We want a robot vacuum cleaner for people in flats with hard floors and a few rugs. It should sweep, vacuum and wipe with a damp cloth in one pass, on its own. Plan on 60,000 a year. It has to get under furniture with 90 mm of clear height and turn on the spot inside a 370 mm circle between chair legs (soft bristles may stick out). Keep it under 2.5 kg empty. It should drive at 0.25 m/s or more and get over 15 mm door thresholds. It mustn't fall down stairs, and it should notice an obstacle at a push of 4 N.

Our pack supplier builds 14.4 V, so use that. I want 2 hours on a charge at normal suction, at a mean draw of about 15 W. Sealed suction should be at least 1,500 Pa. It carries 200 g of dust in at least half a litre, and 230 g of water that lasts the whole run. The owner must be able to empty the dust without turning the robot over, and clear hair from everything that turns underneath without tools. It charges from our 19 V adapter (5.5 x 2.1 plug) and on our dock, which has two sprung contacts 72 mm apart, 60 mm in from its back wall.

We're a plastics moulder with a hand assembly line. The toolroom builds moulds with straight slides and side pins, but nothing that collapses or unscrews. On the line, people have cordless drivers and simple nests, so things should go on in straight moves. Motors, the fan and electronics we buy in.

The designer's answer:

## What the brief turns into

- **Weight.** I plan for 2.1 kg empty. With 0.2 kg of dust and 0.23 kg of water it is 2.53 kg, or 24.8 N.
- **Wheel load.** With the cloth and caster taking their share, each drive wheel carries about 10 N. At a friction of 0.6 a 65 mm wheel slips at 10 × 0.6 × 0.0325 = 0.2 N m.
- **Collision.** 2.53 kg at 0.29 m/s carries 0.11 J.
- **Energy.** 15 W for 2 h is 30 Wh. Four 18650 cells give 14.4 V × 2.6 Ah = 37 Wh.

## Fitting it into a 370 mm circle, 90 mm high

| Choice | Taken | Alternative | Why the alternative loses |
|---|---|---|---|
| Plan | round, 320 mm, wheels on the middle axis | square front | its corners must stay inside a 185 mm radius; at the 282 mm that the wheel modules need, its front lies only 120 mm ahead of the axle, and the caster reaches 132 mm |
| Wheels | on sprung arms | fixed | the floor is 10 mm up, so on a 15 mm threshold the belly sits and the wheels hang 5 mm clear |
| Dust | box lifted out under a lid, between the wheels | one rear drawer for dust and water | behind the fan there are 65 cm²; even in a 90 mm body, 55 mm of depth gives 0.36 l, and 0.73 l is needed |
| Roller motor | above the roller, geared | in line with it | a 38 mm long motor beside the roller would end 105 mm from the middle, and the wheel's well starts at 101 mm |

From front to rear come caster, battery, roller, dust box, fan and water tank, with the mop under the tank. The main board lies over the battery. The body is 78 mm high.

## Dust, air and water

Air passes the roller, a rubber flap, the box, a mesh and a pleated filter, then the fan, and leaves by the right vent. Foam seals close the joints at the box and the fan's inlet. The box's room is about 195 × 62 × 54 mm, or 0.65 l; less the filter, about 0.6 l remain.

The tank holds about 0.23 l below its seam (65 cm² × 35 mm), and more in its cover. Two 3 mm felt wicks feed the cloth without a pump. I estimate 1.7 ml a minute, so 230 ml would last 135 minutes. Two springs press the floating mop plate down with about 3 N.

## Wheels that follow a threshold

The gear case is the arm. It swings on a sleeve round the motor, 53.1 mm ahead of the axle, so no separate pivot is needed. A tension spring pulls with 1.5 + 0.42 × 22.4 = 10.9 N at a lever of 30.5 mm, which is 6.3 N at the wheel. With a full tank the robot's weight holds the arm on its upper stop. With an empty tank and the mop pressing on the floor, an estimated 6 N is left on each wheel, so the arm may float just off the stop; this needs a test. Unloaded, it swings 31° and the wheel drops 53.1 × sin 31° = 27 mm.

The chassis's front wall has a ramp that reaches up to 17.8 mm. The caster's fork, the roller guard and the skids ahead of the mop also have sloped fronts.

## Torque at each axis

Motor torque is rated power over speed, with 90% for each gear stage.

| Axis | Ratio | Speed | Need | Available |
|---|---|---|---|---|
| Wheel, 4 W | (47/12)³ = 60 | 85 rpm (rated 90) | 0.1 N m; slips at 0.2 | 0.31 N m |
| Side brush, 1.5 W | (58/10)² = 33.6 | 150 rpm | 0.03 N m | 0.08 N m |
| Roller, 9 W | 3 × 1.86 = 5.6 | 1,200 rpm | 0.05 N m | 0.057 N m |
| Fan, 20 W input | direct | 18,000 rpm | 0.007 N m | bought as a unit |

A slipping wheel puts 0.2 / 0.0141 = 14 N on the last gear's teeth. Over a 4.5 mm face at module 0.6, with a form factor of 0.3, that is 18 MPa. A jam at the drive's peak of 0.5 N m gives 44 MPa, below acetal's yield at about 60 MPa; the steady 0.1 N m gives 9 MPa, below the 20 MPa or so that it bears in fatigue. The axle runs in two sintered bushes. The roller runs in a 688 bearing at the drive end and a 683 at the other.

## Feeling obstacles and edges

The bumper moves 3.5 mm. Two pegs run in flared slots, so a hit on a flank swings it about the far peg and still works a switch. Two springs start at 2 × 0.15 × 5.9 = 1.8 N and reach 2.8 N. The strip's edge then meets the chassis's front wall, so in a head-on hit the pegs don't take the blow. Five infrared pairs look ahead, five drop sensors look down (one in front, one at each side and one behind each drive wheel), and a switch above each arm reports a dropped wheel.

The robot leaves its dock backwards, and with sensors only in front and at the sides it could reverse off a stair. The rear ones sit 50 mm behind the axle. At 0.29 m/s the controller's 0.05 s to react take 15 mm. The wheels then brake at 0.6 × 20 / 2.53 = 4.7 m/s², which takes 0.29² / (2 × 4.7) = 9 mm. So 26 mm are left before the wheels reach the edge.

## Materials and moulds

At 60,000 a year a mould for each plastic piece but the roller core is worth making. Undercuts are reached by straight slides, side pins, or parts of the cavity that pass through windows.

| Pieces | Material | Process | What it asks of the shape |
|---|---|---|---|
| Chassis, shell, bumper, lid, ducts, housings, box, tank, mop plate | ABS | injection moulding | walls of mostly 1.6 to 2.5 mm, 0.6° draft, tall bosses cored |
| Gears, tank latch, caster fork | acetal | injection moulding | thinned gear webs |
| Side gear cases, caster roller | PA6 | injection moulding | 0.4 mm of play on the side brush's shaft, for swelling |
| Panel, buttons, lens, windows | PC | injection moulding | simple parting |
| Tyres; guard strip, plug, fan mount | TPE | overmoulding; injection moulding | the hub stands in the tyre's mould |
| Side brush hubs | TPU | injection moulding, then drilled for tufts | arms parted through the middle |
| Roller core | ABS | extruded, sawn, tufted | one constant section |
| Blades, flap; seals; cloth | rubber; foam; felt | die cutting | flat outlines; the cloth's front is then set upward over a hot form |
| Wheel axles, caster stem | C10C steel | cold heading | round; the knurls are rolled on |
| Charging contacts | brass, nickel-plated | stamping | 0.5 mm strip |
| Springs | spring steel; stainless in the tank | coiling | wet springs don't rust |

Bought in are the motors, fan, battery, bearings, bushes, pins, switches, magnets, filter paper, bristles and screws.

## Leads that survive assembly

Sockets stand round the edge of the main board; the battery's reaches down into its bay. The leads to the switch bay and the fan pass over the wheel housings, and those to the arms have slack. The drop sensor behind each wheel is plugged into the one at the side. The leads to the button board and the bumper lie in loops about 200 mm long, so each can be plugged in before its cover closes. The drives and logic take 5.6 A at most, within the pack's 8 A.

## Building and servicing it

1. Sensors, contacts and the switch bay go into the chassis.
2. Side drives, wheel modules, roller unit, fan and ducts go in from above, then the main board, the dust box and, from behind, the tank.
3. The finished top goes on with six screws from below.
4. The bumper slides on from the front, and its strip is screwed on from below.
5. Battery, door, caster, roller, guard and side brushes go in from below.

The owner lifts the dust box out under the lid and pulls the tank out at the rear. The roller comes out once its guard is unclipped, and the caster pulls out.

The side brushes pull off, where a screw would need a driver. Each soft hub grips a square peg. A squeeze of 0.15 mm on 4.8 mm is 3%, so TPU of 25 MPa presses with about 0.5 MPa on 96 mm², and at a friction of 0.3 it holds with 14 N. TPU relaxes with time, so the grip is to be tested on worn brushes. The battery door has two screws.

## Check against the brief

| Target | Verdict |
|---|---|
| Sweep, vacuum and wipe in one pass, with a few rugs | open: side brushes, roller and cloth follow one another, but nothing lifts the damp cloth off a rug; the mop plate needs a lift, or the buyer must say whether owners can take up their rugs first |
| 90 mm clear height | met: 78 mm |
| 370 mm turning circle | met: the bumper's guard strip reaches 164.4 mm from the centre, so 329 mm |
| 2.5 kg empty | met by estimate: 2.1 kg, to be weighed |
| 0.25 m/s | met: 85 rpm gives 0.29 m/s |
| 15 mm thresholds | to be tested: the screw heads under the bumper have 1.6 mm to spare, but the wheels' grip on the edge is unproven. They meet it 57.4° from their lowest point, where a smooth tyre needs a friction of tan 57.4° = 1.56, not 0.6; either the lugs must be shown to hook on, or they must be made deeper |
| Stairs | to be tested: in reverse the rear drop sensors stop it with 26 mm to spare by the sum above; all five are to be tested on dark floors, and the rear ones also with tank and box full. Once the mop is past the edge, 24.8 × 4 = 99 N mm tips the tail down toward its skids before they see the edge; if the robot doesn't stop safely from there, weight must move forward |
| Obstacle at 4 N | to be tested: springs 2.8 N, plus the switch levers |
| 14.4 V, 2 h at 15 W | not shown: a new pack gives 37 / 15 = 2.5 h, but the needs in the torque table take 11 W at the motors' shafts and 13 W at the fan's, before losses and the electronics. Together they pass 37 / 2 = 18.5 W, so the mean draw at normal suction must be worked out, and cut if it does too |
| 1,500 Pa sealed | fan rated at 1,800 Pa; losses at the seals to be tested |
| 200 g dust, 0.5 l | room met: about 0.6 l; above some 0.3 l the dust lies against the inlet flap, so filling it to 0.5 l is to be tested. Level dust would then stand some 45 mm deep, over the inlet's top edge at 40 mm, so the inlet must sit higher or the box hold more below it |
| 230 g water, whole run | volume met; wick rate to be tested |
| Emptying without turning over | met |
| Hair cleared without tools | missed in part: the roller and the side brushes come off by hand, but the drive wheels and the caster's roller don't. The caster's roller turns on a pin pressed into its fork. Hair round the drive wheels' axles winds up inside the hub, behind a gap of 1 mm to the gear case, and the wheel has only 1.2 mm of room beside it in its well. Before release it must be worked out how the wheel comes off by hand, or how a fingertip reaches the axle. It must also be worked out how the fork lets the caster's roller go at a pull that fingers can manage, as they have only 1.7 mm of room behind it. The model doesn't have these changes yet |
| Adapter and dock | met: 5.5 x 2.1 socket; contacts 72 mm apart, 60.4 mm behind the front |
| 60,000 a year, straight slides, hand assembly | met, except that the roller has to be tilted by 10° as it goes in, the tank's cover is welded by ultrasound, and there are press fits and tufted brushes; questions to the buyer: can the line take this one move, and who has the welder, presses and tufting machine? |

**Weak spots.** The roller drive has only 14% in hand, so thick rugs will slow it. Its torque on a rug must be measured before release, and a stronger motor chosen if it stalls. With tank and box full, the centre of mass lies an estimated 4 mm behind the axle. The mop's springs then keep 3 × 116 / 108 − 24.8 × 4 / 108 = 2.3 N on the caster. With the mop plate off and the tank full, the robot can rock back onto its skids, so the tank should be empty for dry work.

design.py (build123d, millimetres) builds the pieces and their assembly, and ends with product, the parts list, where each made piece names the folder of its shop programs. Its other words: bodies: what moves as one, the first standing still; joins: how the copies of a body hold; joints: a tree, each at 0 in the pose drawn; stops: copies that meet at the end of a range; couples: gears, screws, belts and cables; followers: pushed along until they touch; rolls: how it runs on the floor; springs: their two ends; cables: drawn only; order: each copy with the way it comes from, and how far; show: about six seconds of the product at work; along: threaded on before the wire is fixed; bends: pressed aside as the other moves; limbs: a latch, tab or flap that bends as part of its piece; yearly: how many are made in a year; spec: the ratings, loads, sizes and flows of such a product; drives: what moves each axis; tools: tool points with their payload. Part 1 of 4:

FILE: design.py
"""Robot vacuum cleaner. +y is forward, +x the robot's right, and the origin lies on the floor between the drive wheels."""
import math

from build123d import *


def sin(angle):
    return math.sin(math.radians(angle))


def cos(angle):
    return math.cos(math.radians(angle))


def tan(angle):
    return math.tan(math.radians(angle))


def polar(radius, angle, about=(0, 0)):
    return about[0] + radius * cos(angle), about[1] + radius * sin(angle)


def both(*spots):
    """Each spot and its twin on the left side."""
    return [(side * x, y) for x, y in spots for side in SIDES]


SIDES = (1, -1)  # right, left

# ---- Mouldings and screws
WALL, THIN, DRAFT = 2.2, 1.6, 0.6
BOSS_D, PILOT, CLEAR, PILOT_DEPTH = 6.2, 2.3, 3.3, 8.3  # for ST2.9 tapping screws
SMALL_BOSS_D, SMALL_PILOT, SMALL_CLEAR = 4.8, 1.75, 2.5  # for ST2.2 tapping screws
TOWER_D, TOWER_CORE = 8.2, 4.8  # tall bosses, cored from below
PIN_D, PIN_TIGHT, PIN_FREE = 2, 1.98, 2.1  # ISO 2338 pins

# ---- Outside
R, TOP, SHOULDER, SKIRT = 160, 78, 72, 20
SHOULDER_R = R - 0.6
RIM_IN, CREST_IN, CREST_OUT, CREST_SEAM = 137.3, 141.5, 148, (0.7, 0.4)
PLATE_R, PLATE_UNDER, PLATE_TOP = 136.5, 75.5, 77.5
SEAM_Y, SEAM = 61.5, 1
PANEL_Y, PANEL_R, PANEL_RIM, PANEL_T, PANEL_BED = 62.7, 31.5, 2.5, 1.2, 74.5
BUTTON_D, BUTTON_YS, BUTTON_TRAVEL, BUTTON_PLAY = 11, (PANEL_Y, 84), 0.25, 0.4
LAMP_Y, LAMP_R, PANEL_GATE = 123, 8, (0, 103)
SHELL_END, BUMPER_END, BUMPER_Y, SPLIT_SLANT, TONGUE_R = -11, -2, 2, 10, 148.8
VENT_Y, VENT_Z, VENT_PITCH, VENT_SLOT, VENT_COUNT = (-95.5, -63), 29.5, 4.5, 2.2, 5
BAY_ANGLE, BAY_R, BAY_Z, BAY_W, BAY_H, BAY_WING = -13.5, 151.5, 34.5, 36, 23, 22.5
JACK_X, ROCKER_X = -10.5, 5.5
WINDOW_Z, WINDOW_T, WINDOW_SINK, GUARD_Z, GUARD_T, BAND_END = (42, 64), 1.8, 1.3, (25, 36), 2.5, 27

# ---- Chassis and deck
FLOOR, FLOOR_TOP, TUB_R, NOSE_R, NOSE_TOP = 10, 12, 146, 147, 44
RAMP_R, RAMP_TOP, RAMP_HALF = 137, 17.8, 86  # the nose rides up thresholds that pass under the bumper
LEDGE, LEDGE_TOP, LEDGE_R = 20.3, 22.5, 153.9
DECK_UNDER, DECK, DECK_R = 70.8, 73, 143
SEAT = 20  # top of the short bosses
SHELL_SCREWS, SHELL_SEAT = both((114, -54), (93, 13), (66, 116)), 60.2
PLATE_SCREWS, PLATE_SEAT = both((69.5, 67), (98.5, 67), (48, 114)), 69.5
MAGNETS, MAGNET_D, MAGNET_H, MAGNET_GAP = both((70, -105)), 5, 2, 1.2  # about 3 N in all: five times the lid's weight there
BUMPER_PADS = both((142.5, 18), (81, 115.5))
SKID_XS, SKID_Y, SKID_Z = (25, 75), (-55, -77), 6.4  # they lift the tail on a threshold before the mop meets it
GATE_AT, GATE_R = (0, -19), (3.5, 15)  # the middle skid is a hollow cone, with the gate on its tip

# ---- Lid hinge
HINGE_X, HINGE_Y, HINGE_Z, NECK_W, NECK_T, NECK_EYE, HINGE_PIN = 84, 77, 72.2, 16, 3.5, 2.3, 24
NECK_R = HINGE_Y - SEAM_Y + SEAM / 2
STOP_RUN, STOP_RISE = HINGE_Y - SEAM_Y - SEAM / 2, PLATE_UNDER - HINGE_Z
LID_OPEN = round(90 + math.degrees(math.atan2(STOP_RISE, STOP_RUN) - math.asin(NECK_EYE / math.hypot(STOP_RUN, STOP_RISE))) - DRAFT, 1)

# ---- Bumper mechanism
BUMPER_WALL, BUMPER_TRAVEL, BUMPER_UNDER, BUMPER_FLAT = 2.5, 3.5, 75.2, 149.5
BUMPER_GAP = 4  # round the lid: a hit on a flank swings that end in by 2.8 before its switch trips
NICHE_X, NICHE_Y = (22, 59.5), 121.5
PEG_X, PEG_Y, PEG_D, SLOT_L, SLOT_FLARE = 50, 142, 5, 4.5, 2.5
BUMP_SWITCH = (37.9, 129.9)
RETURN_X, RETURN_Z, RETURN_Y, RETURN_OD, RETURN_WIRE, RETURN_PEG = 27.5, 27, (123.9, 156), 6, 0.45, 4.4
STRIP_R, STRIP_END, STRIP_STOP = 149.8, 84, 75
FINGER_X, FINGER_Y, FINGER_TOP = (143, 152.8), (12, 14), DECK_UNDER - 0.35
STRIP_SCREWS = [polar(154.6, angle, (0, BUMPER_Y)) for angle in (38, 64, 90, 116, 142)]
EYE_ANGLES, DOCK_EYE_ANGLES = (38, 64, 90, 116, 142), (82, 98)
EYE_SIDE, EYE_TUNNEL, EYE_R = 2.75, 4.1, (150.2, 156.6)  # emitter and receiver are 3 mm lamps
ARC_R, ARC_Z, ARC_END = (142.5, 156), 56.4, 33
ARC_SCREWS = [polar(151.5, angle, (0, BUMPER_Y)) for angle in (46, 74, 106, 134)]

# ---- Drive wheels
TRACK, WHEEL_D, WHEEL_W, RIM_D, LUGS, LUG_H = 225, 65, 16, 57, 24, 1.5
AXLE_Z = WHEEL_D / 2
WHEEL_MODULE, WHEEL_PINION, WHEEL_GEAR, SHIFT = 0.6, 12, 47, 0.3
WHEEL_STEP = WHEEL_MODULE * (WHEEL_PINION + WHEEL_GEAR) / 2
ARM = 3 * WHEEL_STEP  # from the axle to the motor, about which the arm swings
ARM_X, ARM_R, ARM_NOSE, ARM_FLOOR, ARM_DEPTH, ARM_DROP = 121.5, 17.2, 9, 2, 15, 31
ARM_SCREWS = [(1.5 * WHEEL_STEP, side * 14.6) for side in SIDES]
FIRST_GEAR_Z, SECOND_GEAR_Z, LAST_GEAR_Z, GEAR_W, PINION_W, LAST_GEAR_W = 2.5, 6.3, 9.8, 3, 5, 4.5
GEAR_PIN, GEAR_PIN_ZS = 12, {2: 1, 1: 4}  # the pins lie in blind holes: steps from the axle, and where each begins
SLEEVE_R, SLEEVE_L, SLEEVE_PLAY = 14.5, 29, 0.15
AXLE_D, TIP_D, AXLE_TIP, COLLAR_D, COLLAR_Z, BUSH_OD, BUSH_L, BUSH_ZS = 4, 3.7, -16.5, 5.6, 5.2, 8, 4, (-8, 1)
LUG_T, LUG_TOP, LUG_W, HOOK_R, HOOK_X, ANCHOR_Y = 3, 33.5, 12.5, 30.5, 127, -13.8
PULL_OD, PULL_WIRE = 6, 0.75
WELL_X, WELL_REAR, WELL_FRONT = (103.3, 121.3, 140.8), (-34.3, -18.2), 42
HOOD_SCREWS, HOOD_CEILING, HOOD_ROOF = [(97.8, 32), (112, -40), (116, 73.5)], 51.7, 53.7
HOOD_STOP = ARM - LUG_T / 2 / cos(ARM_DROP) - (HOOD_ROOF - AXLE_Z) * tan(ARM_DROP)
DROP_SWITCH, DROP_SEAT = (137, 28.7), HOOD_ROOF + 3

# ---- Side brushes
BRUSH_AT, BRUSH_LINE, BRUSH_ARMS, BRUSH_POSE = (95, 84), 165, 2, -55
SIDE_MODULE, SIDE_PINION, SIDE_GEAR = 0.5, 10, 58
SIDE_STEP = SIDE_MODULE * (SIDE_PINION + SIDE_GEAR) / 2
SIDE_R, SIDE_NOSE_R, SIDE_EAR, SIDE_DEPTH, SIDE_EAR_Z, SIDE_SHAFT, SIDE_SQUARE = 17.2, 13.6, 20.8, 9.2, 7.2, 7, 4.8
SIDE_Z, SIDE_LOW_Z, SIDE_HIGH_Z = 15, 2, 6.2
HUB_Z, HUB_SOCKET, HUB_GRIP, ARM_Z, HUB_REACH = (5, 12), 7, 0.15, 7.3, 19
TUFT_ROOT, TUFT_Z, TUFT_DROOP, SIDE_TUFT_D, SIDE_TUFT_L = 13, 7.8, 10, 2.2, 61  # the tips sweep 9 beyond the robot's side

# ---- Roller brush
ROLLER_Y, ROLLER_Z, ROLLER_POSE, MOUTH, MOUTH_Y = 24, 19, 22, 70, (3, 45)
ROLLER_R, BLADE_R = ROLLER_Z + 1, ROLLER_Z + 0.5  # the floor bends bristles and blades by so much
CORE_D, CORE_BORE, CORE_HALF, BLADE_T, BLADE_ROOT = 24, 10, 66, 1.5, 8
TUFT_D, TUFT_DEPTH, TUFT_PITCH, TUFT_COUNT, TUFT_SWEEP = 2.5, 5.2, 8.6, 15, 42
TUFT_FOOT = CORE_D / 2 - TUFT_DEPTH
ROLLER_MODULE, ROLLER_PINION, ROLLER_WHEEL, ROLLER_GEAR, ROLLER_LINE = 0.8, 14, 42, 26, 109
ROLLER_MID = polar(ROLLER_MODULE * (ROLLER_PINION + ROLLER_GEAR) / 2, ROLLER_LINE)
ROLLER_MOTOR = polar(ROLLER_MODULE * (ROLLER_PINION + ROLLER_WHEEL) / 2, ROLLER_LINE, ROLLER_MID)
ROLLER_BOX_X, ROLLER_DEPTH, ROLLER_LOW_Z, ROLLER_HIGH_Z, ROLLER_SQUARE = -72.2, 10.3, 2.4, 6.9, 5.4
ROLLER_COVER_SCREWS = [polar(9.8, ROLLER_LINE, ROLLER_MOTOR), (-18.5, -3)]
ROLLER_BOX_SCREWS, HOUSING_SCREWS = [(-78, 6.9), (-78, 56.5)], both((60, 56.5))
CAP_W, CAP_X, CHIMNEY, PEG_END, ROLLER_SWING = 12, 68.3, (44, 59), -9, 10
GUARD_UNDER, GUARD_HALF, GUARD_Y, GUARD_OPEN, SCRAPER_T = 5.5, 88.4, (-1, 50), (5.4, 41.2), 1
CLIP_X, CLIP_Y, CLIP_TOP, CLIP_BARB = 92.4, (19, 30), 24, 1.4

# ---- Dust box and air way
BOX_HALF, BOX_Y, BOX_TOP, BOX_SLOPE, BOX_RIB, BOX_LIFT = 100.3, (-67, 1), 68, 3, (103.6, -50), 75
GASKET_T, GASKET_GAP, GASKET_BAND = 1.5, 1, 3
BOX_MID, COVER_Z = sum(BOX_Y) / 2, BOX_TOP + GASKET_GAP
PIVOT_X, PIVOT_Y, PIVOT_R, PIVOT_W, COVER_OPEN = 75, -70.1, 2.4, 5, 110
LOOP_Y, LOOP_T, LOOP_W, LOOP_Z, LOOP_OPEN, BEAD_Z, BEAD_W, BEAD_GRIP = 2.8, 1.2, 18, (59.7, 75), 5, 62.4, 8, 0.65
PORT_W, PORT_H, INLET_Z, OUTLET_Z, SEAL_T, SEAL_GAP, SEAL_BAND = 72, 14, 47, 56.5, 3, 2.1, 4.5
BAY_TOP, BAY_Y, OPENING_HALF, OPENING_Y = 45.5, (-68, 1.8), 101.6, (-69.3, 3.3)
OPENING_FOOT, HOLD_AT, HOLD_RIB = BAY_TOP + 0.3, (50, 5), (THIN, 6)  # the deck's collar stands on two ribs of the roller housing
STAY_X, STAY_Z, STAY_T, STAY_GAP = 16, 65.5, 1.2, 0.1  # two ribs of the cover back the box's front wall
FILTER_W, FILTER_H, FILTER_Y, MESH_T, FLAP_T = 84, 52.2, -52.3, 0.5, 0.3
HANDLE_HALF, HANDLE_Y, HANDLE_Z, HANDLE_T = 40, BOX_MID, 72.8, 4
FAN_Y, FAN_R, FAN_Z, FAN_EYE, FAN_MOTOR_D, MOUNT_D, MOUNT_FOOT = -103.5, 31, (25, 43.4), 26, 32, 38, 15.5
DUCT_SCREWS, DUCT_TOP = both((47, -73)), 67.5
EXHAUST_X, EXHAUST_Y, EXHAUST_Z, EXHAUST_SCREWS = 41, (-97.4, -77.3), (24, 51.8), [(62, -73.9), (110, -73.9)]

# ---- Water tank
TANK_HALF, TANK_Y, TANK_Z, TANK_SEAM, TANK_WALL, TANK_NOTCH = 121, -100.6, (22, 68.2), 59, 1.8, 36
RIB_ZS, RIB_X, RIB_GROOVE = (28, 37, 46), (-70, -25), (2.4, 0.6)  # three grooves left of the latch
WELD_W, WELD_H = 0.8, 0.4
BULKHEAD_Y, BULKHEAD_T, RAIL_X, TANK_GAP = -100, 2.4, 44, 68.5
LATCH_HALF, LATCH_Y, LATCH_Z, LATCH_TRAVEL, BOLT_HALF, BOLT_TOP = 19.7, -151.3, 28, 4, 6, 70.6
LATCH_SPRINGS, LATCH_SEAT, LATCH_OD, LATCH_WIRE = both((16.2, -153.5)), 42, 4, 0.4
PLUG_AT, PLUG_D, PLUG_R, PLUG_TAB, STOPPER_X, STOPPER_D, SCOOP_X = (68, -117), 14, 9.2, 19.5, 11.6, 2, (14.5, 20)
WICKS, WICK_D, WICK_L, WICK_Z = both((60, -116)), 3, 14, 10  # about 1.7 ml a minute in all
MOP_Z, MOP_R, MOP_EDGE, MOP_LIFT, MOP_DROP, TAPE_T, TAPES = 2.5, 142, 18, 1.5, 0.8, 0.8, both((28, -118))
MOP_TOP, MOP_NOSE = TANK_Z[0] - MOP_LIFT, (SKID_Y[1] - 1, SKID_Z + 1)
CUP_TOP, MOP_OD, MOP_WIRE = 15, 9, 0.5
CATCH_X, CATCH_Y, CATCH_Z, CATCH_BEAD, CATCH_RAMP = 81, (-112, -104), 16.2, 0.9, 40
CLOTH_T, CLOTH_HALF, CLOTH_BEND, CLOTH_RISE, CLOTH_RUN = MOP_Z, 94, 10, 20, 9

# ---- Caster, battery, sensors and boards
CASTER_Y, CASTER_TRAIL, CASTER_D, CASTER_W, FORK_R, FORK_Z, FORK_RIM, SOCKET_ROOF, STEM_TOP = 113, 5, 22, 14, 19.5, (4.5, 24.2), 10.8, 30, 40
GRIP_BORE, GRIP_CORD = 3.2, 0.8  # O-ring on the caster's stem
PACK, PACK_X, PACK_Y, PACK_BAY, PACK_ROOF, PACK_PLUG = (70, 37, 37), -4.2, 71, (80, 39), 50.4, (35.5, 63)
DOOR_SCREWS, DOOR_SEAT, DOOR_CUP = both((46.5, 77)), 12.6, 4.4
PADS, PAD_W, PAD_L, PAD_T, PAD_Z, PAD_SEAT, PAD_HOLE = both((36, 104)), 14, 14, 0.5, 9.4, 17, 11
CLIFFS = [((0, 139.8, LEDGE_TOP), 0), *(((x, y, LEDGE_TOP), 90) for x, y in both((147.3, 14))), *(((x, y, FLOOR_TOP), 90) for x, y in both((128, -50)))]  # in front, at the sides, behind the drive wheels
CLIFF_BOARD, CLIFF_SCREW, CLIFF_SEAT, CLIFF_EYE = (26, 8, 1), -9.7, 4.5, 2.85
BOARD_T, MAIN_Z, MAIN_HALF, MAIN_Y, MAIN_SCREWS = 1.6, 56, 58, (55, 126), both((51, 60), (52, 111))
KEY_Z, KEY_HALF, KEY_Y, KEY_SCREWS = 66.4, 17, (55, 128), [(-13, 73), (13, 73), (-13, 118)]
SOCKETS = {  # the mouths of the main board's sockets: x, y, heading
    **{name: (x, MAIN_Y[0], 270) for name, x in (("roller", -30), ("keys", -17), ("fan", -3), ("jack", 12), ("switch", 22))},
    **{name: (x, MAIN_Y[1], 90) for name, x in (("left bump", -42), ("bumper", -26.5), ("front cliff", -9), ("contacts", 0.5), ("right bump", 8))},
    **{f"{hand} {name}": (side * MAIN_HALF, y, 90 - side * 90) for hand, side in (("right", 1), ("left", -1)) for name, y in (("wheel", 72), ("brush", 83.3), ("cliff", 92.6), ("drop", 101.9))},
}
ARC_SOCKET, CLIFF_SOCKET, CLIFF_NEXT = 84, 8.5, -1.5  # the angle on the bumper's board, the places on a drop sensor's

# ---- Bought units
MOTORS = {  # can diameter and length, shaft diameter and length, boss diameter, screw pitch and thread, boss height
    "wheel": (24.4, 30.8, 2, 6.5, 6.4, 17, 3, 1.5),
    "side": (24.4, 18.5, 2, 7, 6.4, 17, 2, 1.5),
    "roller": (27.7, 37.8, 2.3, 10, 10, 16, 2.5, 2),
}
PINION_L, PINIONS = 4, {"wheel": (WHEEL_MODULE, WHEEL_PINION, FIRST_GEAR_Z - 0.3), "side": (SIDE_MODULE, SIDE_PINION, THIN + 0.2)}  # fitted by the motors' maker: module, teeth, place
SWITCH_L, SWITCH_H, SWITCH_T, SWITCH_PITCH, SWITCH_HINGE, SHORT_LEVER, LONG_LEVER, SWITCH_LIFT = 12.8, 6.5, 5.8, 6.5, (-5.4, 5.3), 10.8, 20, 12.5
SWITCH_HOLE, SWITCH_PEG, SWITCH_PILOT, SWITCH_BOSS = 2.1, 1.9, 1.6, 4.4  # each sits on a peg and is held by a 2 x 10 tapping screw
ROCKER_CUT, ROCKER_TILT, TACT_H = (13.5, 8.5), 11, 4.3


# ======================================================================== Sketches and features
def outline(*points):
    with BuildSketch(mode=Mode.PRIVATE) as sketch:
        area = sum(a[0] * b[1] - b[0] * a[1] for a, b in zip(points, points[1:] + points[:1]))
        Polygon(*(points if area > 0 else points[::-1]), align=None)
    return sketch.sketch


def rect(x0, x1, y0, y1, radius=0):
    with BuildSketch(mode=Mode.PRIVATE) as sketch:
        with Locations(((x0 + x1) / 2, (y0 + y1) / 2)):
            RectangleRounded(abs(x1 - x0), abs(y1 - y0), radius) if radius else Rectangle(abs(x1 - x0), abs(y1 - y0))
    return sketch.sketch


def centred(width, height, x=0, y=0, radius=0):
    return rect(x - width / 2, x + width / 2, y - height / 2, y + height / 2, radius)


def disc(radius, *spots):
    with BuildSketch(mode=Mode.PRIVATE) as sketch:
        with Locations(*(spots or [(0, 0)])):
            Circle(radius)
    return sketch.sketch


def link(a, ra, b, rb):
    """Two circles and the belt line round them."""
    way = math.degrees(math.atan2(b[1] - a[1], b[0] - a[0]))
    turn = math.degrees(math.acos((ra - rb) / math.dist(a, b)))
    corners = [polar(ra, way + turn, a), polar(ra, way - turn, a), polar(rb, way - turn, b), polar(rb, way + turn, b)]
    with BuildSketch(mode=Mode.PRIVATE) as sketch:
        with BuildLine():
            ThreePointArc(corners[0], polar(ra, way + 180, a), corners[1])
            Line(corners[1], corners[2])
            ThreePointArc(corners[2], polar(rb, way, b), corners[3])
            Line(corners[3], corners[0])
        make_face()
    return sketch.sketch


def twin(sketch):
    """A sketch of the right side with its mirror image."""
    with BuildSketch(mode=Mode.PRIVATE) as pair:
        add(sketch)
        mirror(about=Plane.YZ)
    return pair.sketch


def drafted(sketch, start, end, draft=DRAFT, axis="z"):
    """The solids that a sketch gives from start to end along an axis; they narrow toward the end by the draft."""
    plane = {"x": Plane.YZ.offset(start), "y": Plane.XZ.offset(-start), "z": Plane.XY.offset(start)}[axis]
    run = Vector(*(float(axis == name) for name in "xyz")) * (end - start)
    solids = []
    for face in sketch.faces():
        solid = Solid.extrude(face.moved(plane.location), run)
        sides = [f for f in solid.faces() if abs(f.normal_at().dot(run.normalized())) < 0.5]
        solids.append(solid.draft(sides, Plane(plane.origin, z_dir=run), draft) if draft else solid)
    return solids


def pad(*args, **words):
    add(drafted(*args, **words))


def pocket(*args, **words):
    add(drafted(*args, **words), mode=Mode.SUBTRACT)


def trim(*args, **words):
    add(Compound(drafted(*args, **words)), mode=Mode.INTERSECT)


def holes(spots, d, start, end, axis="z"):
    pocket(disc(d / 2, *spots), start, end, 0, axis)


def cores(spots, d, mouth, end):
    """Holes with the draft of their core pins."""
    pocket(disc(d / 2, *spots), mouth, end)


def bosses(spots, foot, top, d=BOSS_D, pilot=PILOT, depth=PILOT_DEPTH):
    pad(disc(d / 2, *spots), foot, top)
    cores(spots, pilot, top, top + math.copysign(depth, foot - top))


def seat(d, mouth, floor):
    """The seat of a bush or bearing: a lead-in, then a straight land of 2.8 that grips."""
    land = floor + math.copysign(2.8, mouth - floor)
    add(turned((0, mouth), (d / 2 + 0.3, mouth), (d / 2, land), (d / 2, floor), (0, floor)), mode=Mode.SUBTRACT)


def turned(*profile, about=(0, 0)):
    """A profile of (radius, z) revolved about an upright axis; the seam lies at the rear."""
    face = outline(*profile).face().moved(Plane((0, 0, 0), x_dir=(0, -1, 0), z_dir=(-1, 0, 0)).location)
    return Solid.revolve(face, 360, Axis.Z).moved(Location((*about, 0)))


def drill_hole(d, depth):
    """A blind hole that opens toward +z, with the point of a 118 degree drill below z = 0."""
    return turned((0, -d / 2 / tan(59)), (d / 2, 0), (d / 2, depth), (0, depth))


def gear_outline(module, teeth, shift, backlash=0.09):
    """Involute teeth of 20 degrees; one tooth points along x."""
    pitch = module * teeth / 2
    base, tip, root = pitch * cos(20), pitch + module * (1 + shift), pitch - module * (1.25 - shift)
    involute = lambda r: math.degrees(math.tan(a := math.acos(min(base / r, 1))) - a)
    half = lambda r: math.degrees((module * (math.pi / 2 + 2 * shift * tan(20)) - backlash) / (2 * pitch)) + involute(pitch) - involute(r)
    foot, step = max(base, root), 360 / teeth
    flank = [foot, (foot + tip) / 2, tip]
    edges = []
    for k in range(teeth):
        up, down = ([polar(r, k * step + way * half(r)) for r in flank] for way in (-1, 1))
        edges += [Edge.make_three_point_arc(*up), Edge.make_line(up[-1], down[-1]), Edge.make_three_point_arc(*down[::-1])]
        following = polar(foot, (k + 1) * step - half(foot))
        gap = [down[0], polar(root, k * step + half(foot) + step / 40), polar(root, (k + 1) * step - half(foot) - step / 40), following] if base > root else [down[0], following]
        edges += [Edge.make_line(a, b) for a, b in zip(gap, gap[1:])]
    return Face(Wire(edges))


def meshed(angle, teeth, toward, other_teeth):
    """The angle at which a gear meshes that lies in the direction toward from one that stands at angle."""
    return toward + 180 + 180 / other_teeth - (angle - toward) * teeth / other_teeth


def frame(origin, x, z):
    return Plane(origin, x_dir=x, z_dir=z).location


def at(x=0, y=0, z=0, turn=0):
    return Location((x, y, z), (0, 0, turn))


FLIP = Location((0, 0, 0), (180, 0, 0))


# ======================================================================== Upper shell, lid and controls
def shell_radius(z):
    return R + (SHOULDER_R - R) * (z - SKIRT) / (SHOULDER - SKIRT)


def crest():
    """The rim's flat top, with the fine seam along its outer edge."""
    wide, deep = CREST_SEAM
    return (CREST_IN, TOP), (CREST_OUT - wide, TOP), (CREST_OUT - wide + 0.1, TOP - deep), (CREST_OUT - 0.1, TOP - deep), (CREST_OUT, TOP)


def split_outline(end, way=1):
    """All that lies ahead (way 1) or behind (way -1) the split between shell and bumper, which slants forward across the rim."""
    right = [(170, 170 * way), (170, end), (R - BUMPER_WALL, end), (CREST_OUT, end + SPLIT_SLANT)]
    return outline(*right, *((-x, y) for x, y in reversed(right)))


def shell_gaps():
    """What the shell's wall leaves open: the bumper's half and the tank's bay."""
    return drafted(split_outline(SHELL_END - 0.6), SKIRT - 1, TOP + 1) + drafted(rect(-TANK_HALF - 1, TANK_HALF + 1, -170, -90), SKIRT - 1, TANK_GAP)


def vent_cutters(side):
    """Vent slots on both sides, and the switch bay's window on the right."""
    slots = [rect(*VENT_Y, z - VENT_SLOT / 2, z + VENT_SLOT / 2, 0.8) for z in (VENT_Z + k * VENT_PITCH for k in range(VENT_COUNT))]
    if side > 0:
        slots.append(centred(BAY_W * cos(BAY_ANGLE), BAY_H, (R - 2) * sin(BAY_ANGLE), BAY_Z, 1))
    return [solid for slot in slots for solid in drafted(slot, side * 124, side * 200, 0, "x")]


def make_upper_shell():
    with BuildPart() as shell:
        add(turned((RIM_IN - 0.1, DECK_UNDER), (RIM_IN, PLATE_UNDER + 0.1), *crest(), (SHOULDER_R, SHOULDER), (R, SKIRT),
                   (R - WALL, SKIRT), (SHOULDER_R - WALL, DECK_UNDER), (CREST_OUT - 0.5, TOP - WALL), (CREST_IN + 0.5, TOP - WALL), (RIM_IN + WALL, 74.3), (RIM_IN + WALL - 0.1, DECK_UNDER)))
        cap = turned((RIM_IN + 1, DECK_UNDER), (RIM_IN + 1, 75), (CREST_IN, TOP - 1), (CREST_OUT, TOP - 1), (SHOULDER_R - 1, SHOULDER - 0.5), (SHOULDER_R - 1, DECK_UNDER))
        add(cap & drafted(split_outline(SHELL_END - 2.2) & rect(-170, 170, -170, 10), TOP, DECK_UNDER)[0])  # closes the ends of the rim
        add(shell_gaps(), mode=Mode.SUBTRACT)
        add(vent_cutters(1) + vent_cutters(-1), mode=Mode.SUBTRACT)
        # the deck and all that it carries
        tongues = disc(TONGUE_R) & rect(-170, 170, -20, 22)  # floor the gaps; the bumper's fingers reach under them
        pad(disc(RIM_IN + 1) + ((disc(DECK_R) + tongues) & split_outline(SHELL_END - 1)), DECK_UNDER, DECK, 0)
        pad(twin(rect(DECK_R + 0.4, DECK_R + 2, SHELL_END - 3, 5.5)), DECK_UNDER, HOOD_ROOF)  # screens the wires behind the gaps
        pad(twin(rect(DECK_R + 0.4, DECK_R + 2, SHELL_END - 3, SHELL_END + SPLIT_SLANT - 0.6)), DECK_UNDER, TOP - 1, 0)
        hinges = rect(PIVOT_X - PIVOT_W - 1.5, PIVOT_X + PIVOT_W + 1.5, PIVOT_Y - 3.7, BOX_MID)
        key_slot = rect(0, BOX_RIB[0] + 0.6, BOX_RIB[1] - 1.6, BOX_RIB[1] + 1.6)
        pocket(rect(-OPENING_HALF, OPENING_HALF, *OPENING_Y, 3) + twin(hinges) + key_slot + rect(-LOOP_W / 2 - 2, LOOP_W / 2 + 2, BOX_MID, LOOP_Y + 5.5), DECK_UNDER, DECK, 0)  # dust box
        pocket(rect(-9, 9, KEY_Y[0], KEY_Y[1], 3), DECK_UNDER, DECK, 0)  # buttons and lamp
        pad(disc(1.8, *BUMPER_PADS), DECK, BUMPER_UNDER)  # the bumper slides on these
        collar = rect(53, OPENING_HALF + 1.8, OPENING_Y[0] - 1.8, OPENING_Y[0]) + rect(OPENING_HALF, OPENING_HALF + 1.8, OPENING_Y[0], -38) + rect(45, 100.5, OPENING_Y[1], OPENING_Y[1] + 1.8)
        collar += rect(PIVOT_X - PIVOT_W - 3.3, PIVOT_X + PIVOT_W + 3.3, PIVOT_Y - 5.5, OPENING_Y[0])
        pad(twin(collar - hinges) - key_slot, DECK_UNDER, OPENING_FOOT)
        pad(twin(rect(44, 45.5, -130, -76) + rect(90, 91.5, -103, -76)), DECK_UNDER, TANK_GAP)  # ribs that guide the tank
        pad(centred(24, 1.5, 0, FAN_Y), DECK_UNDER, DECK_UNDER - 3.3)  # holds the fan duct down
        pad(twin(rect(20, 98, 30, 31.5) + rect(20, 21.5, 8, 118) + rect(20, 76, 96, 97.5)) + rect(-21, 21, 30, 31.5), DECK_UNDER, DECK_UNDER - 2)  # stiffeners
        with Locations(at(turn=BAY_ANGLE)):
            add(drafted(rect(BAY_R - 1, R - 1.6, -0.9, 0.9), SHOULDER - 0.2, BAY_Z + BAY_H / 2 + THIN + 0.1))  # holds the switch bay down
            add(drafted(rect(BAY_R - 1, BAY_R + 3, -0.9, 0.9), SHOULDER + 2.4, SHOULDER - 0.3, 0))
        bosses(SHELL_SCREWS, DECK_UNDER, SHELL_SEAT, depth=DECK_UNDER - SHELL_SEAT)
        pad(disc(SMALL_BOSS_D / 2, *KEY_SCREWS), DECK_UNDER, KEY_Z + BOARD_T)
        cores(KEY_SCREWS, SMALL_PILOT, KEY_Z + BOARD_T, DECK)
        pad(disc(4.2, *PLATE_SCREWS), DECK_UNDER, PLATE_SEAT - THIN)
        add(shell_cups(), mode=Mode.SUBTRACT)
        holes(PLATE_SCREWS, SMALL_CLEAR, PLATE_SEAT, PLATE_SEAT - THIN)
        pad(disc(MAGNET_D / 2 + 1.3, *MAGNETS), DECK_UNDER, DECK - MAGNET_GAP - MAGNET_H)
        holes(MAGNETS, MAGNET_D + 0.1, DECK - MAGNET_GAP, DECK - MAGNET_GAP - MAGNET_H)
        pad(twin(centred(HINGE_PIN + 4, 6, HINGE_X, HINGE_Y)), DECK_UNDER, HINGE_Z - 2.8)  # saddles of the hinge pins
        pocket(twin(centred(HINGE_PIN + 0.6, PIN_FREE, HINGE_X, HINGE_Y)), DECK, HINGE_Z - PIN_D / 2, 0)
        pocket(twin(rect(HINGE_X - NECK_W / 2 - 0.3, HINGE_X + NECK_W / 2 + 0.3, HINGE_Y - NECK_R - NECK_T - 1, HINGE_Y + 4)), DECK, HINGE_Z - 2.8, 0)
    return shell.part


def shell_cups():
    return drafted(disc(SMALL_BOSS_D / 2 + 0.2, *PLATE_SCREWS), DECK, PLATE_SEAT)


def neck_width():
    """The drafted sides of the lid's goosenecks."""
    return drafted(twin(rect(HINGE_X - NECK_W / 2, HINGE_X + NECK_W / 2, 50, 90)), PLATE_TOP, HINGE_Z - NECK_R - NECK_T - 1)


def nail_bevel():
    """Under the lid's rear edge, for a fingernail."""
    return turned((PLATE_R - 1.8, PLATE_UNDER), (PLATE_R + 0.3, PLATE_UNDER + 1.3), (PLATE_R + 2, PLATE_UNDER + 1.3), (PLATE_R + 3, PLATE_UNDER)) & drafted(rect(-25, 25, -R, 0), PLATE_UNDER, TOP, 10)[0]


def make_lid():
    edge = SEAM_Y - SEAM / 2
    with BuildPart() as lid:
        with BuildSketch(Plane.XY.offset(PLATE_UNDER)):
            Circle(PLATE_R)
            add(rect(-R, R, edge, R), mode=Mode.SUBTRACT)
            add(disc(PANEL_R + PANEL_RIM + SEAM, (0, PANEL_Y)), mode=Mode.SUBTRACT)
        extrude(amount=PLATE_TOP - PLATE_UNDER)
        chamfer(lid.faces().sort_by(Axis.Z)[-1].edges(), 0.3)
        add(nail_bevel(), mode=Mode.SUBTRACT)
        # ribs, magnet seats and goosenecks
        ribs = ((disc(PLATE_R - 2) - disc(PLATE_R - 3.2)) & rect(-R, R, -R, 50)) + rect(-105, 105, 14, 15.2) + rect(-95, 95, -82, -80.8)
        pad(ribs, PLATE_UNDER, DECK + 0.4)
        pad(disc(MAGNET_D / 2 + 1.3, *MAGNETS), PLATE_UNDER, DECK)
        holes(MAGNETS, MAGNET_D + 0.1, DECK, DECK + MAGNET_H)
        lean = tan(DRAFT)
        with BuildSketch(mode=Mode.PRIVATE) as neck:
            with Locations((HINGE_Y, HINGE_Z)):
                Circle(NECK_R + NECK_T)
                Circle(NECK_R, mode=Mode.SUBTRACT)
            add(rect(0, HINGE_Y + NECK_EYE, 0, HINGE_Z), mode=Mode.INTERSECT)
            add(outline((edge, HINGE_Z), (edge, PLATE_UNDER), (edge - NECK_T - 0.3, PLATE_UNDER), (edge - NECK_T, HINGE_Z)))
            add(outline((HINGE_Y - NECK_EYE, HINGE_Z), (HINGE_Y - NECK_EYE - 17 * lean, HINGE_Z - 17), (HINGE_Y + NECK_EYE, HINGE_Z - 17), (HINGE_Y + NECK_EYE, HINGE_Z)))
            add(disc(NECK_EYE, (HINGE_Y, HINGE_Z)))
            add(outline((HINGE_Y + NECK_EYE, HINGE_Z), (HINGE_Y + NECK_EYE - 20 * lean, HINGE_Z - 20), (HINGE_Y + 5, HINGE_Z - 20), (HINGE_Y + 5, HINGE_Z)), mode=Mode.SUBTRACT)
            add(disc(PIN_TIGHT / 2, (HINGE_Y, HINGE_Z)), mode=Mode.SUBTRACT)
        add([drafted(neck.sketch, -R, R, 0, "x")[0] & width for width in neck_width()])
    return lid.part


def panel_outline(more=0):
    return link((0, PANEL_Y), PANEL_R + more, (0, R), PANEL_R + more)


def lamp_outline(more=0):
    apex = LAMP_Y - 4.5
    return disc(LAMP_R + more, (0, apex)) & outline((0, apex - more * 1.5), (12, apex + 13 - more * 1.5), (-12, apex + 13 - more * 1.5)) & rect(-9, 9, apex + 0.8 - more, R)


def make_front_plate():
    buttons = [(0, y) for y in BUTTON_YS]
    with BuildPart() as plate:
        with BuildSketch(Plane.XY.offset(PLATE_UNDER)):
            Circle(PLATE_R)
            add(rect(-R, R, -R, SEAM_Y + SEAM / 2), mode=Mode.SUBTRACT)
            add(disc(PANEL_R + PANEL_RIM, (0, PANEL_Y)))
        extrude(amount=PLATE_TOP - PLATE_UNDER)
        chamfer(plate.faces().sort_by(Axis.Z)[-1].edges(), 0.4)
        pad(panel_outline(1.5) & disc(PLATE_R - 0.3), PLATE_UNDER, PANEL_BED, 0)
        pocket(panel_outline(0.15), PLATE_TOP, PLATE_TOP - PANEL_T, 0)
        holes(buttons, BUTTON_D + 0.4, PLATE_TOP, PANEL_BED)
        pocket(lamp_outline(0.1), PLATE_TOP, PANEL_BED, 0)
        holes([PANEL_GATE], 4, PLATE_TOP, PANEL_BED)  # room for the mark of the panel's gate
        # ribs, screw bosses and the pads that keep the hinge pins down
        pad((disc(PLATE_R - 1) - disc(PLATE_R - 2.2)) & rect(-R, R, 65, R), PLATE_UNDER, DECK)
        pad(twin(rect(36, 68, 66, 67.2) + rect(36, 90, 98, 99.2)), PLATE_UNDER, DECK)
        pad(disc(PANEL_R - 2, (0, PANEL_Y)) - disc(PANEL_R - 3.2, (0, PANEL_Y)) - rect(-R, R, PANEL_Y, R), PANEL_BED, DECK)
        for way in SIDES:
            pad(twin(centred(1.6, 5, HINGE_X + way * (HINGE_PIN / 2 - 1.8), HINGE_Y)), PLATE_UNDER, HINGE_Z + PIN_D / 2 + 0.1)
        bosses(PLATE_SCREWS, PLATE_UNDER, PLATE_SEAT, SMALL_BOSS_D, SMALL_PILOT, PLATE_UNDER - PLATE_SEAT)
    return plate.part


def make_control_panel():
    with BuildPart() as panel:
        with BuildSketch(Plane.XY.offset(PLATE_TOP - PANEL_T)):
            add(panel_outline())
            Circle(PLATE_R, mode=Mode.INTERSECT)
            add(disc(BUTTON_D / 2 + 0.2, *((0, y) for y in BUTTON_YS)), mode=Mode.SUBTRACT)
            add(lamp_outline(0.1), mode=Mode.SUBTRACT)
        extrude(amount=PANEL_T)
        chamfer(panel.faces().sort_by(Axis.Z)[-1].outer_wire().edges(), 0.25)
    return panel.part


def make_button():
    foot, rim, r = KEY_Z + BOARD_T + TACT_H, PANEL_BED - BUTTON_PLAY - 1.2, BUTTON_D / 2
    with BuildPart() as button:
        add(turned((0, foot), (1.4, foot), (1.5, PLATE_TOP - 1.5), (r - 1.3, PLATE_TOP - 1.5), (r - 1.2, rim), (r + 1.2, rim), (r + 1.2, rim + 1.2), (r, rim + 1.2),
                   (r - 0.05, PLATE_TOP - 0.3), (r - 0.4, PLATE_TOP), (r - 1.6, PLATE_TOP), (r - 2.4, PLATE_TOP - 0.3), (0, PLATE_TOP - 0.3)))
    return button.part


def make_lamp_lens():
    with BuildPart() as lens:
        pad(lamp_outline(), PANEL_BED, PLATE_TOP, 0)
        pad(centred(14, 11, 0, LAMP_Y, 2), PANEL_BED, PANEL_BED - 1.2, 0)  # flange and light pipe
        pad(disc(1.5, (0, LAMP_Y)), PANEL_BED - 1.2, KEY_Z + BOARD_T + 1.8, 2)
    return lens.part


def bay_place():
    return frame((*polar(BAY_R, BAY_ANGLE), BAY_Z), polar(1, BAY_ANGLE + 90), polar(1, BAY_ANGLE))


def make_switch_bay():
    with BuildPart() as bay:
        pad(centred(BAY_W + 2 * THIN, BAY_H + 2 * THIN, radius=2), 0, 7)
        pocket(centred(BAY_W, BAY_H, radius=1), 7, 0)
        trim(disc(shell_radius(BAY_Z + BAY_H / 2) - WALL - 0.15, (0, -BAY_R)), -20, 20, 0, "y")
        pad(centred(2 * BAY_WING, BAY_H + 2 * THIN, radius=1), 0, -THIN, 0)  # the wings stand in slots of the chassis
        holes([(JACK_X, 0)], 8.2, 0, -THIN)  # DC socket 5.5 x 2.1, M8
        pocket(centred(*ROCKER_CUT, ROCKER_X), 0, -THIN, 0)  # rocker switch 15 x 10.5
    return bay.part


# ======================================================================== Bumper
def bumper_band(z0, z1, inner, outer, bevel=0):
    """A band that follows the bumper's wall; inner and outer count from the wall's outside."""
    return turned((shell_radius(z0) + inner, z0 + bevel), (shell_radius(z0) + outer, z0), (shell_radius(z1) + outer, z1), (shell_radius(z1) + inner, z1 - bevel), about=(0, BUMPER_Y))


def eye_cutters():
    """The holes behind the window through which the infrared parts look."""
    looks = [(angle, way * 3.3, 5) for angle in EYE_ANGLES for way in SIDES] + [(angle, 0, 8) for angle in DOCK_EYE_ANGLES]  # a bar parts each emitter from its receiver
    eyes = [centred(width * sin(angle), 6, (R - BUMPER_WALL + 0.2) * cos(angle) + across * sin(angle), ARC_Z - 3) for angle, across, width in looks]
    return [solid for eye in eyes for solid in drafted(eye, 200, 80, 0, "y")]


def make_bumper():
    centre, inner = (0, BUMPER_Y), SHOULDER_R - BUMPER_WALL
    with BuildPart() as bumper:
        add(turned((RIM_IN + 0.9, BUMPER_UNDER), (RIM_IN + 0.9, PLATE_UNDER + 0.6), *crest(), (SHOULDER_R, SHOULDER), (R, SKIRT),
                   (R - BUMPER_WALL, SKIRT), (inner, DECK_UNDER - 0.4), (BUMPER_FLAT, BUMPER_UNDER), about=centre))
        holes([(0, 0)], 2 * (PLATE_R + BUMPER_GAP), BUMPER_UNDER, TOP)
        pocket(split_outline(BUMPER_END + 0.3, -1), SKIRT - 1, TOP + 1)
        add(bumper_band(*WINDOW_Z, -WINDOW_SINK, 1, 0.4) & drafted(rect(-170, 170, BAND_END, 170), 0, TOP, 0)[0], mode=Mode.SUBTRACT)
        add(eye_cutters(), mode=Mode.SUBTRACT)
        # fingers that hold its ends down, the springs' seats, and bosses for the retaining strip and the board
        (tip, root), wall = FINGER_X, inner + 0.9
        finger = outline((tip, FINGER_TOP), (tip, FINGER_TOP - 3), (root, FINGER_TOP - 4.5), (wall, FINGER_TOP - 10), (wall, SHOULDER - 0.7), (root, BUMPER_UNDER - 0.7), (root, FINGER_TOP))
        add([solid & drafted(rect(-170, 170, *FINGER_Y), BUMPER_UNDER, SKIRT)[0] for solid in drafted(twin(finger), 0, 30, 0, "y")])
        pad(disc(RETURN_OD / 2 + 0.7, *both((RETURN_X, RETURN_Z))), RETURN_Y[1] + 2.2, RETURN_Y[1], 3, "y")
        pad(disc(RETURN_PEG / 2, *both((RETURN_X, RETURN_Z))), RETURN_Y[1], RETURN_Y[1] - 7, 8, "y")  # they find the springs' ends as the bumper slides on
        pad(disc(SMALL_BOSS_D / 2 + 0.9, *STRIP_SCREWS), SKIRT + 6.8, SKIRT)
        cores(STRIP_SCREWS, SMALL_PILOT, SKIRT, SKIRT + 5.6)
        pad(disc(SMALL_BOSS_D / 2, *ARC_SCREWS), SHOULDER + 2.6, ARC_Z + BOARD_T)
        pad(disc(SMALL_BOSS_D / 2, *ARC_SCREWS) & disc(BUMPER_FLAT + 2, centre), SHOULDER + 2.6, BUMPER_UNDER + 0.3, 0)
        cores(ARC_SCREWS, SMALL_PILOT, ARC_Z + BOARD_T, SHOULDER + 0.5)
    return bumper.part


def make_bumper_window():
    with BuildPart() as window:
        add(bumper_band(WINDOW_Z[0] + 0.5, WINDOW_Z[1] - 0.5, -WINDOW_SINK, WINDOW_T - WINDOW_SINK))
        trim(rect(-170, 170, BAND_END + 0.3, 170), WINDOW_Z[0], WINDOW_Z[1])
    return window.part


def make_bumper_guard():
    low, high = GUARD_Z
    with BuildPart() as guard:
        add(turned((shell_radius(low), low), (shell_radius(low) + GUARD_T, low + 0.8), (shell_radius(high) + GUARD_T, high - 0.8), (shell_radius(high), high), about=(0, BUMPER_Y)))
        trim(rect(-170, 170, BAND_END, 170), low, high)
    return guard.part


def make_bumper_strip():
    under = SKIRT - WALL
    with BuildPart() as strip:
        add(turned((NOSE_R, under), (R - 2.2, under), (R - 0.4, SKIRT - 0.6), (R - 0.4, SKIRT), (NOSE_R, SKIRT), about=(0, BUMPER_Y)))
        trim(rect(-170, 170, STRIP_END, 170), under, SKIRT, 0)
        stop = disc(NOSE_R - (under - FLOOR_TOP) * tan(DRAFT), (0, BUMPER_TRAVEL))  # a hit ends with this edge on the chassis's front wall
        pocket(stop + (disc(STRIP_R, (0, BUMPER_Y)) - rect(-STRIP_STOP, STRIP_STOP, -170, 170)), under, SKIRT, 0)
        pad(disc(PEG_D, *both((PEG_X, PEG_Y))), under, SKIRT, 0)
        pad(disc(PEG_D / 2, *both((PEG_X, PEG_Y))), SKIRT, LEDGE_TOP + SWITCH_T)  # guide pegs, which also work the switches
        cores(both((PEG_X, PEG_Y)), 2, under, under + 6)
        holes(STRIP_SCREWS, SMALL_CLEAR, under, SKIRT)
        holes(STRIP_SCREWS, SMALL_BOSS_D, under, SKIRT - THIN)
    return strip.part


def make_eye_hood():
    """It stands on the bumper's board, and keeps an emitter's light from the receiver beside it."""
    half, length = EYE_SIDE + EYE_TUNNEL / 2 + 1, EYE_R[1] - EYE_R[0]
    with BuildPart() as hood:
        pad(rect(-half, half, 0, length), 0, EYE_TUNNEL + 1.2)
        pocket(twin(centred(EYE_TUNNEL, length + 2, EYE_SIDE, length / 2)), 0, EYE_TUNNEL)
    return hood.part


# ======================================================================== Water tank and mop
def nose_outline(radius):
    return link((0, FAN_Y), radius, (0, -60), radius)


def tank_outline(inset=0):
    half = TANK_HALF - min(inset, 2)
    plan = (disc(R - inset) & rect(-half, half, -170, TANK_Y - inset)) - nose_outline(TANK_NOTCH + inset)
    return plan - rect(-LATCH_HALF - 3.1 - inset, LATCH_HALF + 3.1 + inset, -170, LATCH_Y + 0.6 + inset) if inset else plan


def tank_rooms():
    """The water's room and the latch's slot."""
    slot = rect(-LATCH_HALF - 0.6, LATCH_HALF + 0.6, -166, LATCH_Y + 0.6) + rect(-LATCH_HALF - 3.1, LATCH_HALF + 3.1, LATCH_Y - 2.1, LATCH_Y + 0.6)
    return drafted(tank_outline(TANK_WALL), TANK_SEAM, TANK_Z[0] + TANK_WALL) + drafted(slot, TANK_SEAM, LATCH_Z - LATCH_TRAVEL)


def catch_ramp(x):
    """A point on the ramp of the bead that keeps the mop plate; x counts from the lug's face."""
    return CATCH_X + x, CATCH_Z + (CATCH_BEAD - x) / tan(CATCH_RAMP)


def make_tank_body():
    rim, (wide, deep), lug_end = TANK_SEAM - WELD_H, RIB_GROOVE, CATCH_Z - 2.6
    with BuildPart() as tank:
        pad(tank_outline(), rim, TANK_Z[0])
        add(tank_rooms(), mode=Mode.SUBTRACT)
        for z in RIB_ZS:
            pocket(rect(*RIB_X, -170, 0) - disc(R - (rim - z) * tan(DRAFT) - deep), z - wide / 2, z + wide / 2, 0)
        pad(disc(1.3, *LATCH_SPRINGS), LATCH_Z - LATCH_TRAVEL, LATCH_Z - 1, 3)
        pad(disc(WICK_D / 2 + THIN, *WICKS), TANK_Z[0], WICK_Z + 0.5)  # the wicks' tubes also guide the mop plate
        pad(disc(MOP_OD / 2 - MOP_WIRE + 0.02, *WICKS), TANK_Z[0], TANK_Z[0] - 1.5, 0)  # each grips the end coil of a spring
        pocket(disc(WICK_D / 2, *WICKS), WICK_Z + 0.5, TANK_Z[0] + TANK_WALL)
        pad(twin(rect(CATCH_X - 2, CATCH_X, *CATCH_Y)), TANK_Z[0], lug_end)
        bead = outline(catch_ramp(-0.5), catch_ramp(CATCH_BEAD), (CATCH_X + CATCH_BEAD, CATCH_Z - 0.6), (CATCH_X - 0.1, lug_end), (CATCH_X - 0.5, lug_end))
        pad(twin(bead), CATCH_Y[0] + 0.2, CATCH_Y[1] - 0.2, 0, "y")
    return tank.part


def scoop_outline(more=0):
    """The two hollows in which a fingertip gets under the plug's tab."""
    x, y = PLUG_AT
    return link((x - SCOOP_X[1], y), 7 + more, (x + SCOOP_X[1], y), 7 + more) - centred(2 * (SCOOP_X[0] - more), 30, x, y)


def plug_hollows():
    """The plug's recess, the scoops, and a seat for the plug's stopper at each side."""
    (x, y), top = PLUG_AT, TANK_Z[1]
    recess = disc(PLUG_R + 0.6, PLUG_AT) + centred(2 * SCOOP_X[1], 10, x, y)
    return [*drafted(recess, top, top - TANK_WALL, 0), *drafted(scoop_outline(), top, top - 4.6),
            *drafted(disc(STOPPER_D / 2 - 0.05, (x - STOPPER_X, y), (x + STOPPER_X, y)), top - TANK_WALL, top - TANK_WALL - 1.2, 0)]


def tank_cover_rooms():
    ceiling = TANK_Z[1] - TANK_WALL
    over_latch = rect(-LATCH_HALF - 3.1, LATCH_HALF + 3.1, -170, LATCH_Y + 0.6) & disc(R - TANK_WALL)
    return drafted(tank_outline(TANK_WALL + 1.1), TANK_SEAM - 1.9, ceiling, 1) + drafted(over_latch, TANK_SEAM, ceiling)

def make_tank_cover():
    """Drawn as it stands on the body before the ultrasonic weld melts its energy director."""
    (x, y), ceiling = PLUG_AT, TANK_Z[1] - TANK_WALL
    with BuildPart() as cover:
        pad(tank_outline(), TANK_SEAM, TANK_Z[1])
        chamfer(cover.faces().sort_by(Axis.Z)[-1].edges(), 0.5)
        pad(tank_outline(TANK_WALL + 0.1), TANK_SEAM, TANK_SEAM - 1.9, 0)  # tongue that sets the cover and keeps the flash from the water
        add(tank_cover_rooms(), mode=Mode.SUBTRACT)
        pad(tank_outline((TANK_WALL - WELD_W) / 2) - tank_outline((TANK_WALL + WELD_W) / 2), TANK_SEAM, TANK_SEAM - WELD_H, 35)  # energy director, all round the water
        pocket(rect(-BOLT_HALF - 0.4, BOLT_HALF + 0.4, LATCH_Y - 6, LATCH_Y + 0.3), TANK_Z[1], TANK_SEAM, 0)
        pad(disc(PLUG_R + 0.6 + TANK_WALL, PLUG_AT) + centred(2 * SCOOP_X[0], 10 + 2 * TANK_WALL, x, y), ceiling, ceiling - WALL, 0)
        pad(disc(PLUG_D / 2 + THIN, PLUG_AT), ceiling - WALL, ceiling - 3, 0)
        pad(scoop_outline(TANK_WALL), ceiling, ceiling - 4.6)
        add(plug_hollows(), mode=Mode.SUBTRACT)
        holes([PLUG_AT], PLUG_D, TANK_Z[1], TANK_SEAM)
        holes([(x - STOPPER_X, y)], 1, ceiling, ceiling - WALL)  # lets air in as the water seeps out
    return cover.part


def make_tank_plug():
    """Put in with its tab the other way round, its stopper shuts the tank's air hole, and the water stops."""
    r = PLUG_D / 2
    with BuildPart() as plug:
        add(turned((0, 1.5), (PLUG_R - 0.4, 1.5), (PLUG_R, 1), (PLUG_R, 0), (r + 0.25, 0), (r + 0.2, -3.5), (r - 0.5, -5), (r - 1.7, -5), (r - 1.9, 0), (0, 0)))
        pad(rect(0, PLUG_TAB, -4.5, 4.5, 3), 0, 1.5, 3)  # pull tab
        pad(disc(STOPPER_D / 2 + 0.05, (STOPPER_X, 0)), 0, -1.1, 8)
    return plug.part


def make_tank_latch():
    with BuildPart() as latch:
        pad(rect(-LATCH_HALF, LATCH_HALF, LATCH_Z, TANK_SEAM, 1), LATCH_Y - 1.5, -R, axis="y")
        trim(disc(R - 0.5), LATCH_Z, TANK_SEAM, 0)
        pad(rect(-LATCH_HALF - 2.5, LATCH_HALF + 2.5, LATCH_Z, TANK_SEAM, 1), LATCH_Y, LATCH_Y - 1.5, 0, "y")  # runners
        pocket(rect(-13, 13, LATCH_Z + 2.5, 45, 2), -R, LATCH_Y - THIN, 3, "y")  # finger recess
        add(latch_cores(), mode=Mode.SUBTRACT)
        bolt = outline((LATCH_Y, TANK_SEAM), (LATCH_Y, BOLT_TOP - 4.2), (LATCH_Y - 4.7, BOLT_TOP), (LATCH_Y - 5.6, BOLT_TOP), (LATCH_Y - 5.6, TANK_SEAM - 1), (LATCH_Y - 1, TANK_SEAM - 1))
        add(drafted(bolt, -9, 9, 0, "x")[0] & drafted(rect(-BOLT_HALF, BOLT_HALF, TANK_SEAM - 2, TOP), LATCH_Y - 5.6, LATCH_Y, axis="y")[0])
        pocket(twin(rect(0.9, BOLT_HALF - 1.7, TANK_SEAM + 0.5, TOP)), LATCH_Y, LATCH_Y - 3.6, axis="y")
    return latch.part


def latch_cores():
    x = LATCH_SPRINGS[0][0]
    channels = twin(rect(x - 2.2, x + 2.2, LATCH_Z - 1, LATCH_SEAT) + rect(x - 2.2, x + 2, LATCH_SEAT + THIN, TANK_SEAM - THIN))
    return drafted(channels, LATCH_Y, LATCH_Y - 4.7, axis="y") + drafted(rect(-12.4, 12.4, 45 + THIN, TANK_SEAM - THIN), LATCH_Y, LATCH_Y - 5.8, axis="y")


def cloth_line(under=0, more=0):
    """The knee and the end of the cloth's upturned front, so far under the plate."""
    lead = (CLOTH_BEND + under) * tan(CLOTH_RISE / 2)
    knee = (TANK_Y + lead, MOP_Z - under)
    return knee, polar(lead + CLOTH_RUN + more, CLOTH_RISE, knee)


def mop_nose():
    """The underside of the mop plate's nose, which covers the cloth's edge and rides over thresholds."""
    return *cloth_line(0, 0.3), cloth_line(CLOTH_T - 0.1, 0.3)[1], MOP_NOSE


def hook_windows():
    return twin(rect(CATCH_X - 2, CATCH_X + CATCH_BEAD + 0.3, *CATCH_Y))


def make_mop_plate():
    floor, roof, back = MOP_Z + 2, FLOOR - MOP_LIFT - 0.2, CATCH_X + CATCH_BEAD + 0.15
    with BuildPart() as plate:
        add(turned((0, MOP_Z), (MOP_R, MOP_Z), (R - 0.1, MOP_EDGE), (R, MOP_TOP), (R - 2, MOP_TOP), (R - 2.1, MOP_EDGE + 1), (MOP_R - 0.7, floor), (0, floor)))
        trim(rect(-170, 170, -170, TANK_Y), MOP_Z, MOP_TOP, 0)
        pocket(twin(rect(TANK_HALF - 0.5, 170, -120, -90)), MOP_TOP, SKIRT - 0.3 - MOP_LIFT, 0)  # its ends pass under the shell
        # nose, cups that lead the drops to the cloth and carry the springs, and two hooks
        with BuildSketch(mode=Mode.PRIVATE) as nose:
            add(outline((TANK_Y - 1, MOP_Z), *mop_nose(), (MOP_NOSE[0], roof), (TANK_Y + (roof - floor) / tan(CLOTH_RISE), roof), (TANK_Y, floor), (TANK_Y - 1, floor)))
            fillet(nose.vertices().sort_by_distance((*cloth_line()[0], 0))[0], CLOTH_BEND)
        pad(nose.sketch, -CLOTH_HALF - 2, CLOTH_HALF + 2, 0, "x")
        pad(disc(MOP_OD / 2 + 0.7, *WICKS), floor, CUP_TOP)
        cores(WICKS, WICK_D + 2 * THIN + 0.5, CUP_TOP, MOP_Z)
        pocket(hook_windows(), MOP_Z, floor, 0)
        root, tip = [(x, z + MOP_DROP) for x, z in (catch_ramp(CATCH_BEAD + 0.15), catch_ramp(0.2))]
        hook = outline((back + 0.15, floor), root, tip, (tip[0], tip[1] + 0.4), (back + 0.2, MOP_TOP - 0.2), (back + 1.45, MOP_TOP - 0.2), (back + 1.65, floor))  # each pulls off with about 9 N
        add([solid & drafted(rect(-170, 170, *CATCH_Y), floor, MOP_TOP)[0] for solid in drafted(twin(hook), -170, 0, 0, "y")])
        for x, y in TAPES:
            pocket(centred(40.6, 16.6, x, y), MOP_Z, MOP_Z + TAPE_T - 0.3, 0)
    return plate.part


def cloth_outline(front):
    return disc(MOP_R - 1) & rect(-CLOTH_HALF, CLOTH_HALF, -170, front)


def make_mop_cloth():
    (knee, end), (outer_knee, outer_end) = cloth_line(), cloth_line(CLOTH_T)
    with BuildPart() as cloth:
        with BuildSketch(Plane.YZ) as section:
            add(outline((-170, 0), outer_knee, outer_end, end, knee, (-170, CLOTH_T)))
            for corner, radius in ((knee, CLOTH_BEND), (outer_knee, CLOTH_BEND + CLOTH_T)):
                fillet(section.vertices().sort_by_distance((*corner, 0))[0], radius)
        extrude(amount=CLOTH_HALF + 1, both=True)
        trim(cloth_outline(MOP_NOSE[0]), 0, FLOOR, 0)
    return cloth.part


# ======================================================================== Chassis
def side_place(side):
    """The side brush's gear case: its origin under the output gear, its x toward the motor."""
    return at(side * BRUSH_AT[0], BRUSH_AT[1], SIDE_Z, BRUSH_LINE if side > 0 else 180 - BRUSH_LINE)


def spot(place, x=0, y=0, z=0):
    return tuple(round(v, 3) for v in (place * Location((x, y, z))).position)


def side_screws():
    return [spot(side_place(side), SIDE_STEP, way * SIDE_EAR)[:2] for side in SIDES for way in SIDES]


def tower_list():
    """Tall bosses: their spots and tops."""
    return [(both(*HOOD_SCREWS), AXLE_Z), (MAIN_SCREWS, MAIN_Z), (DUCT_SCREWS, BAY_TOP)]
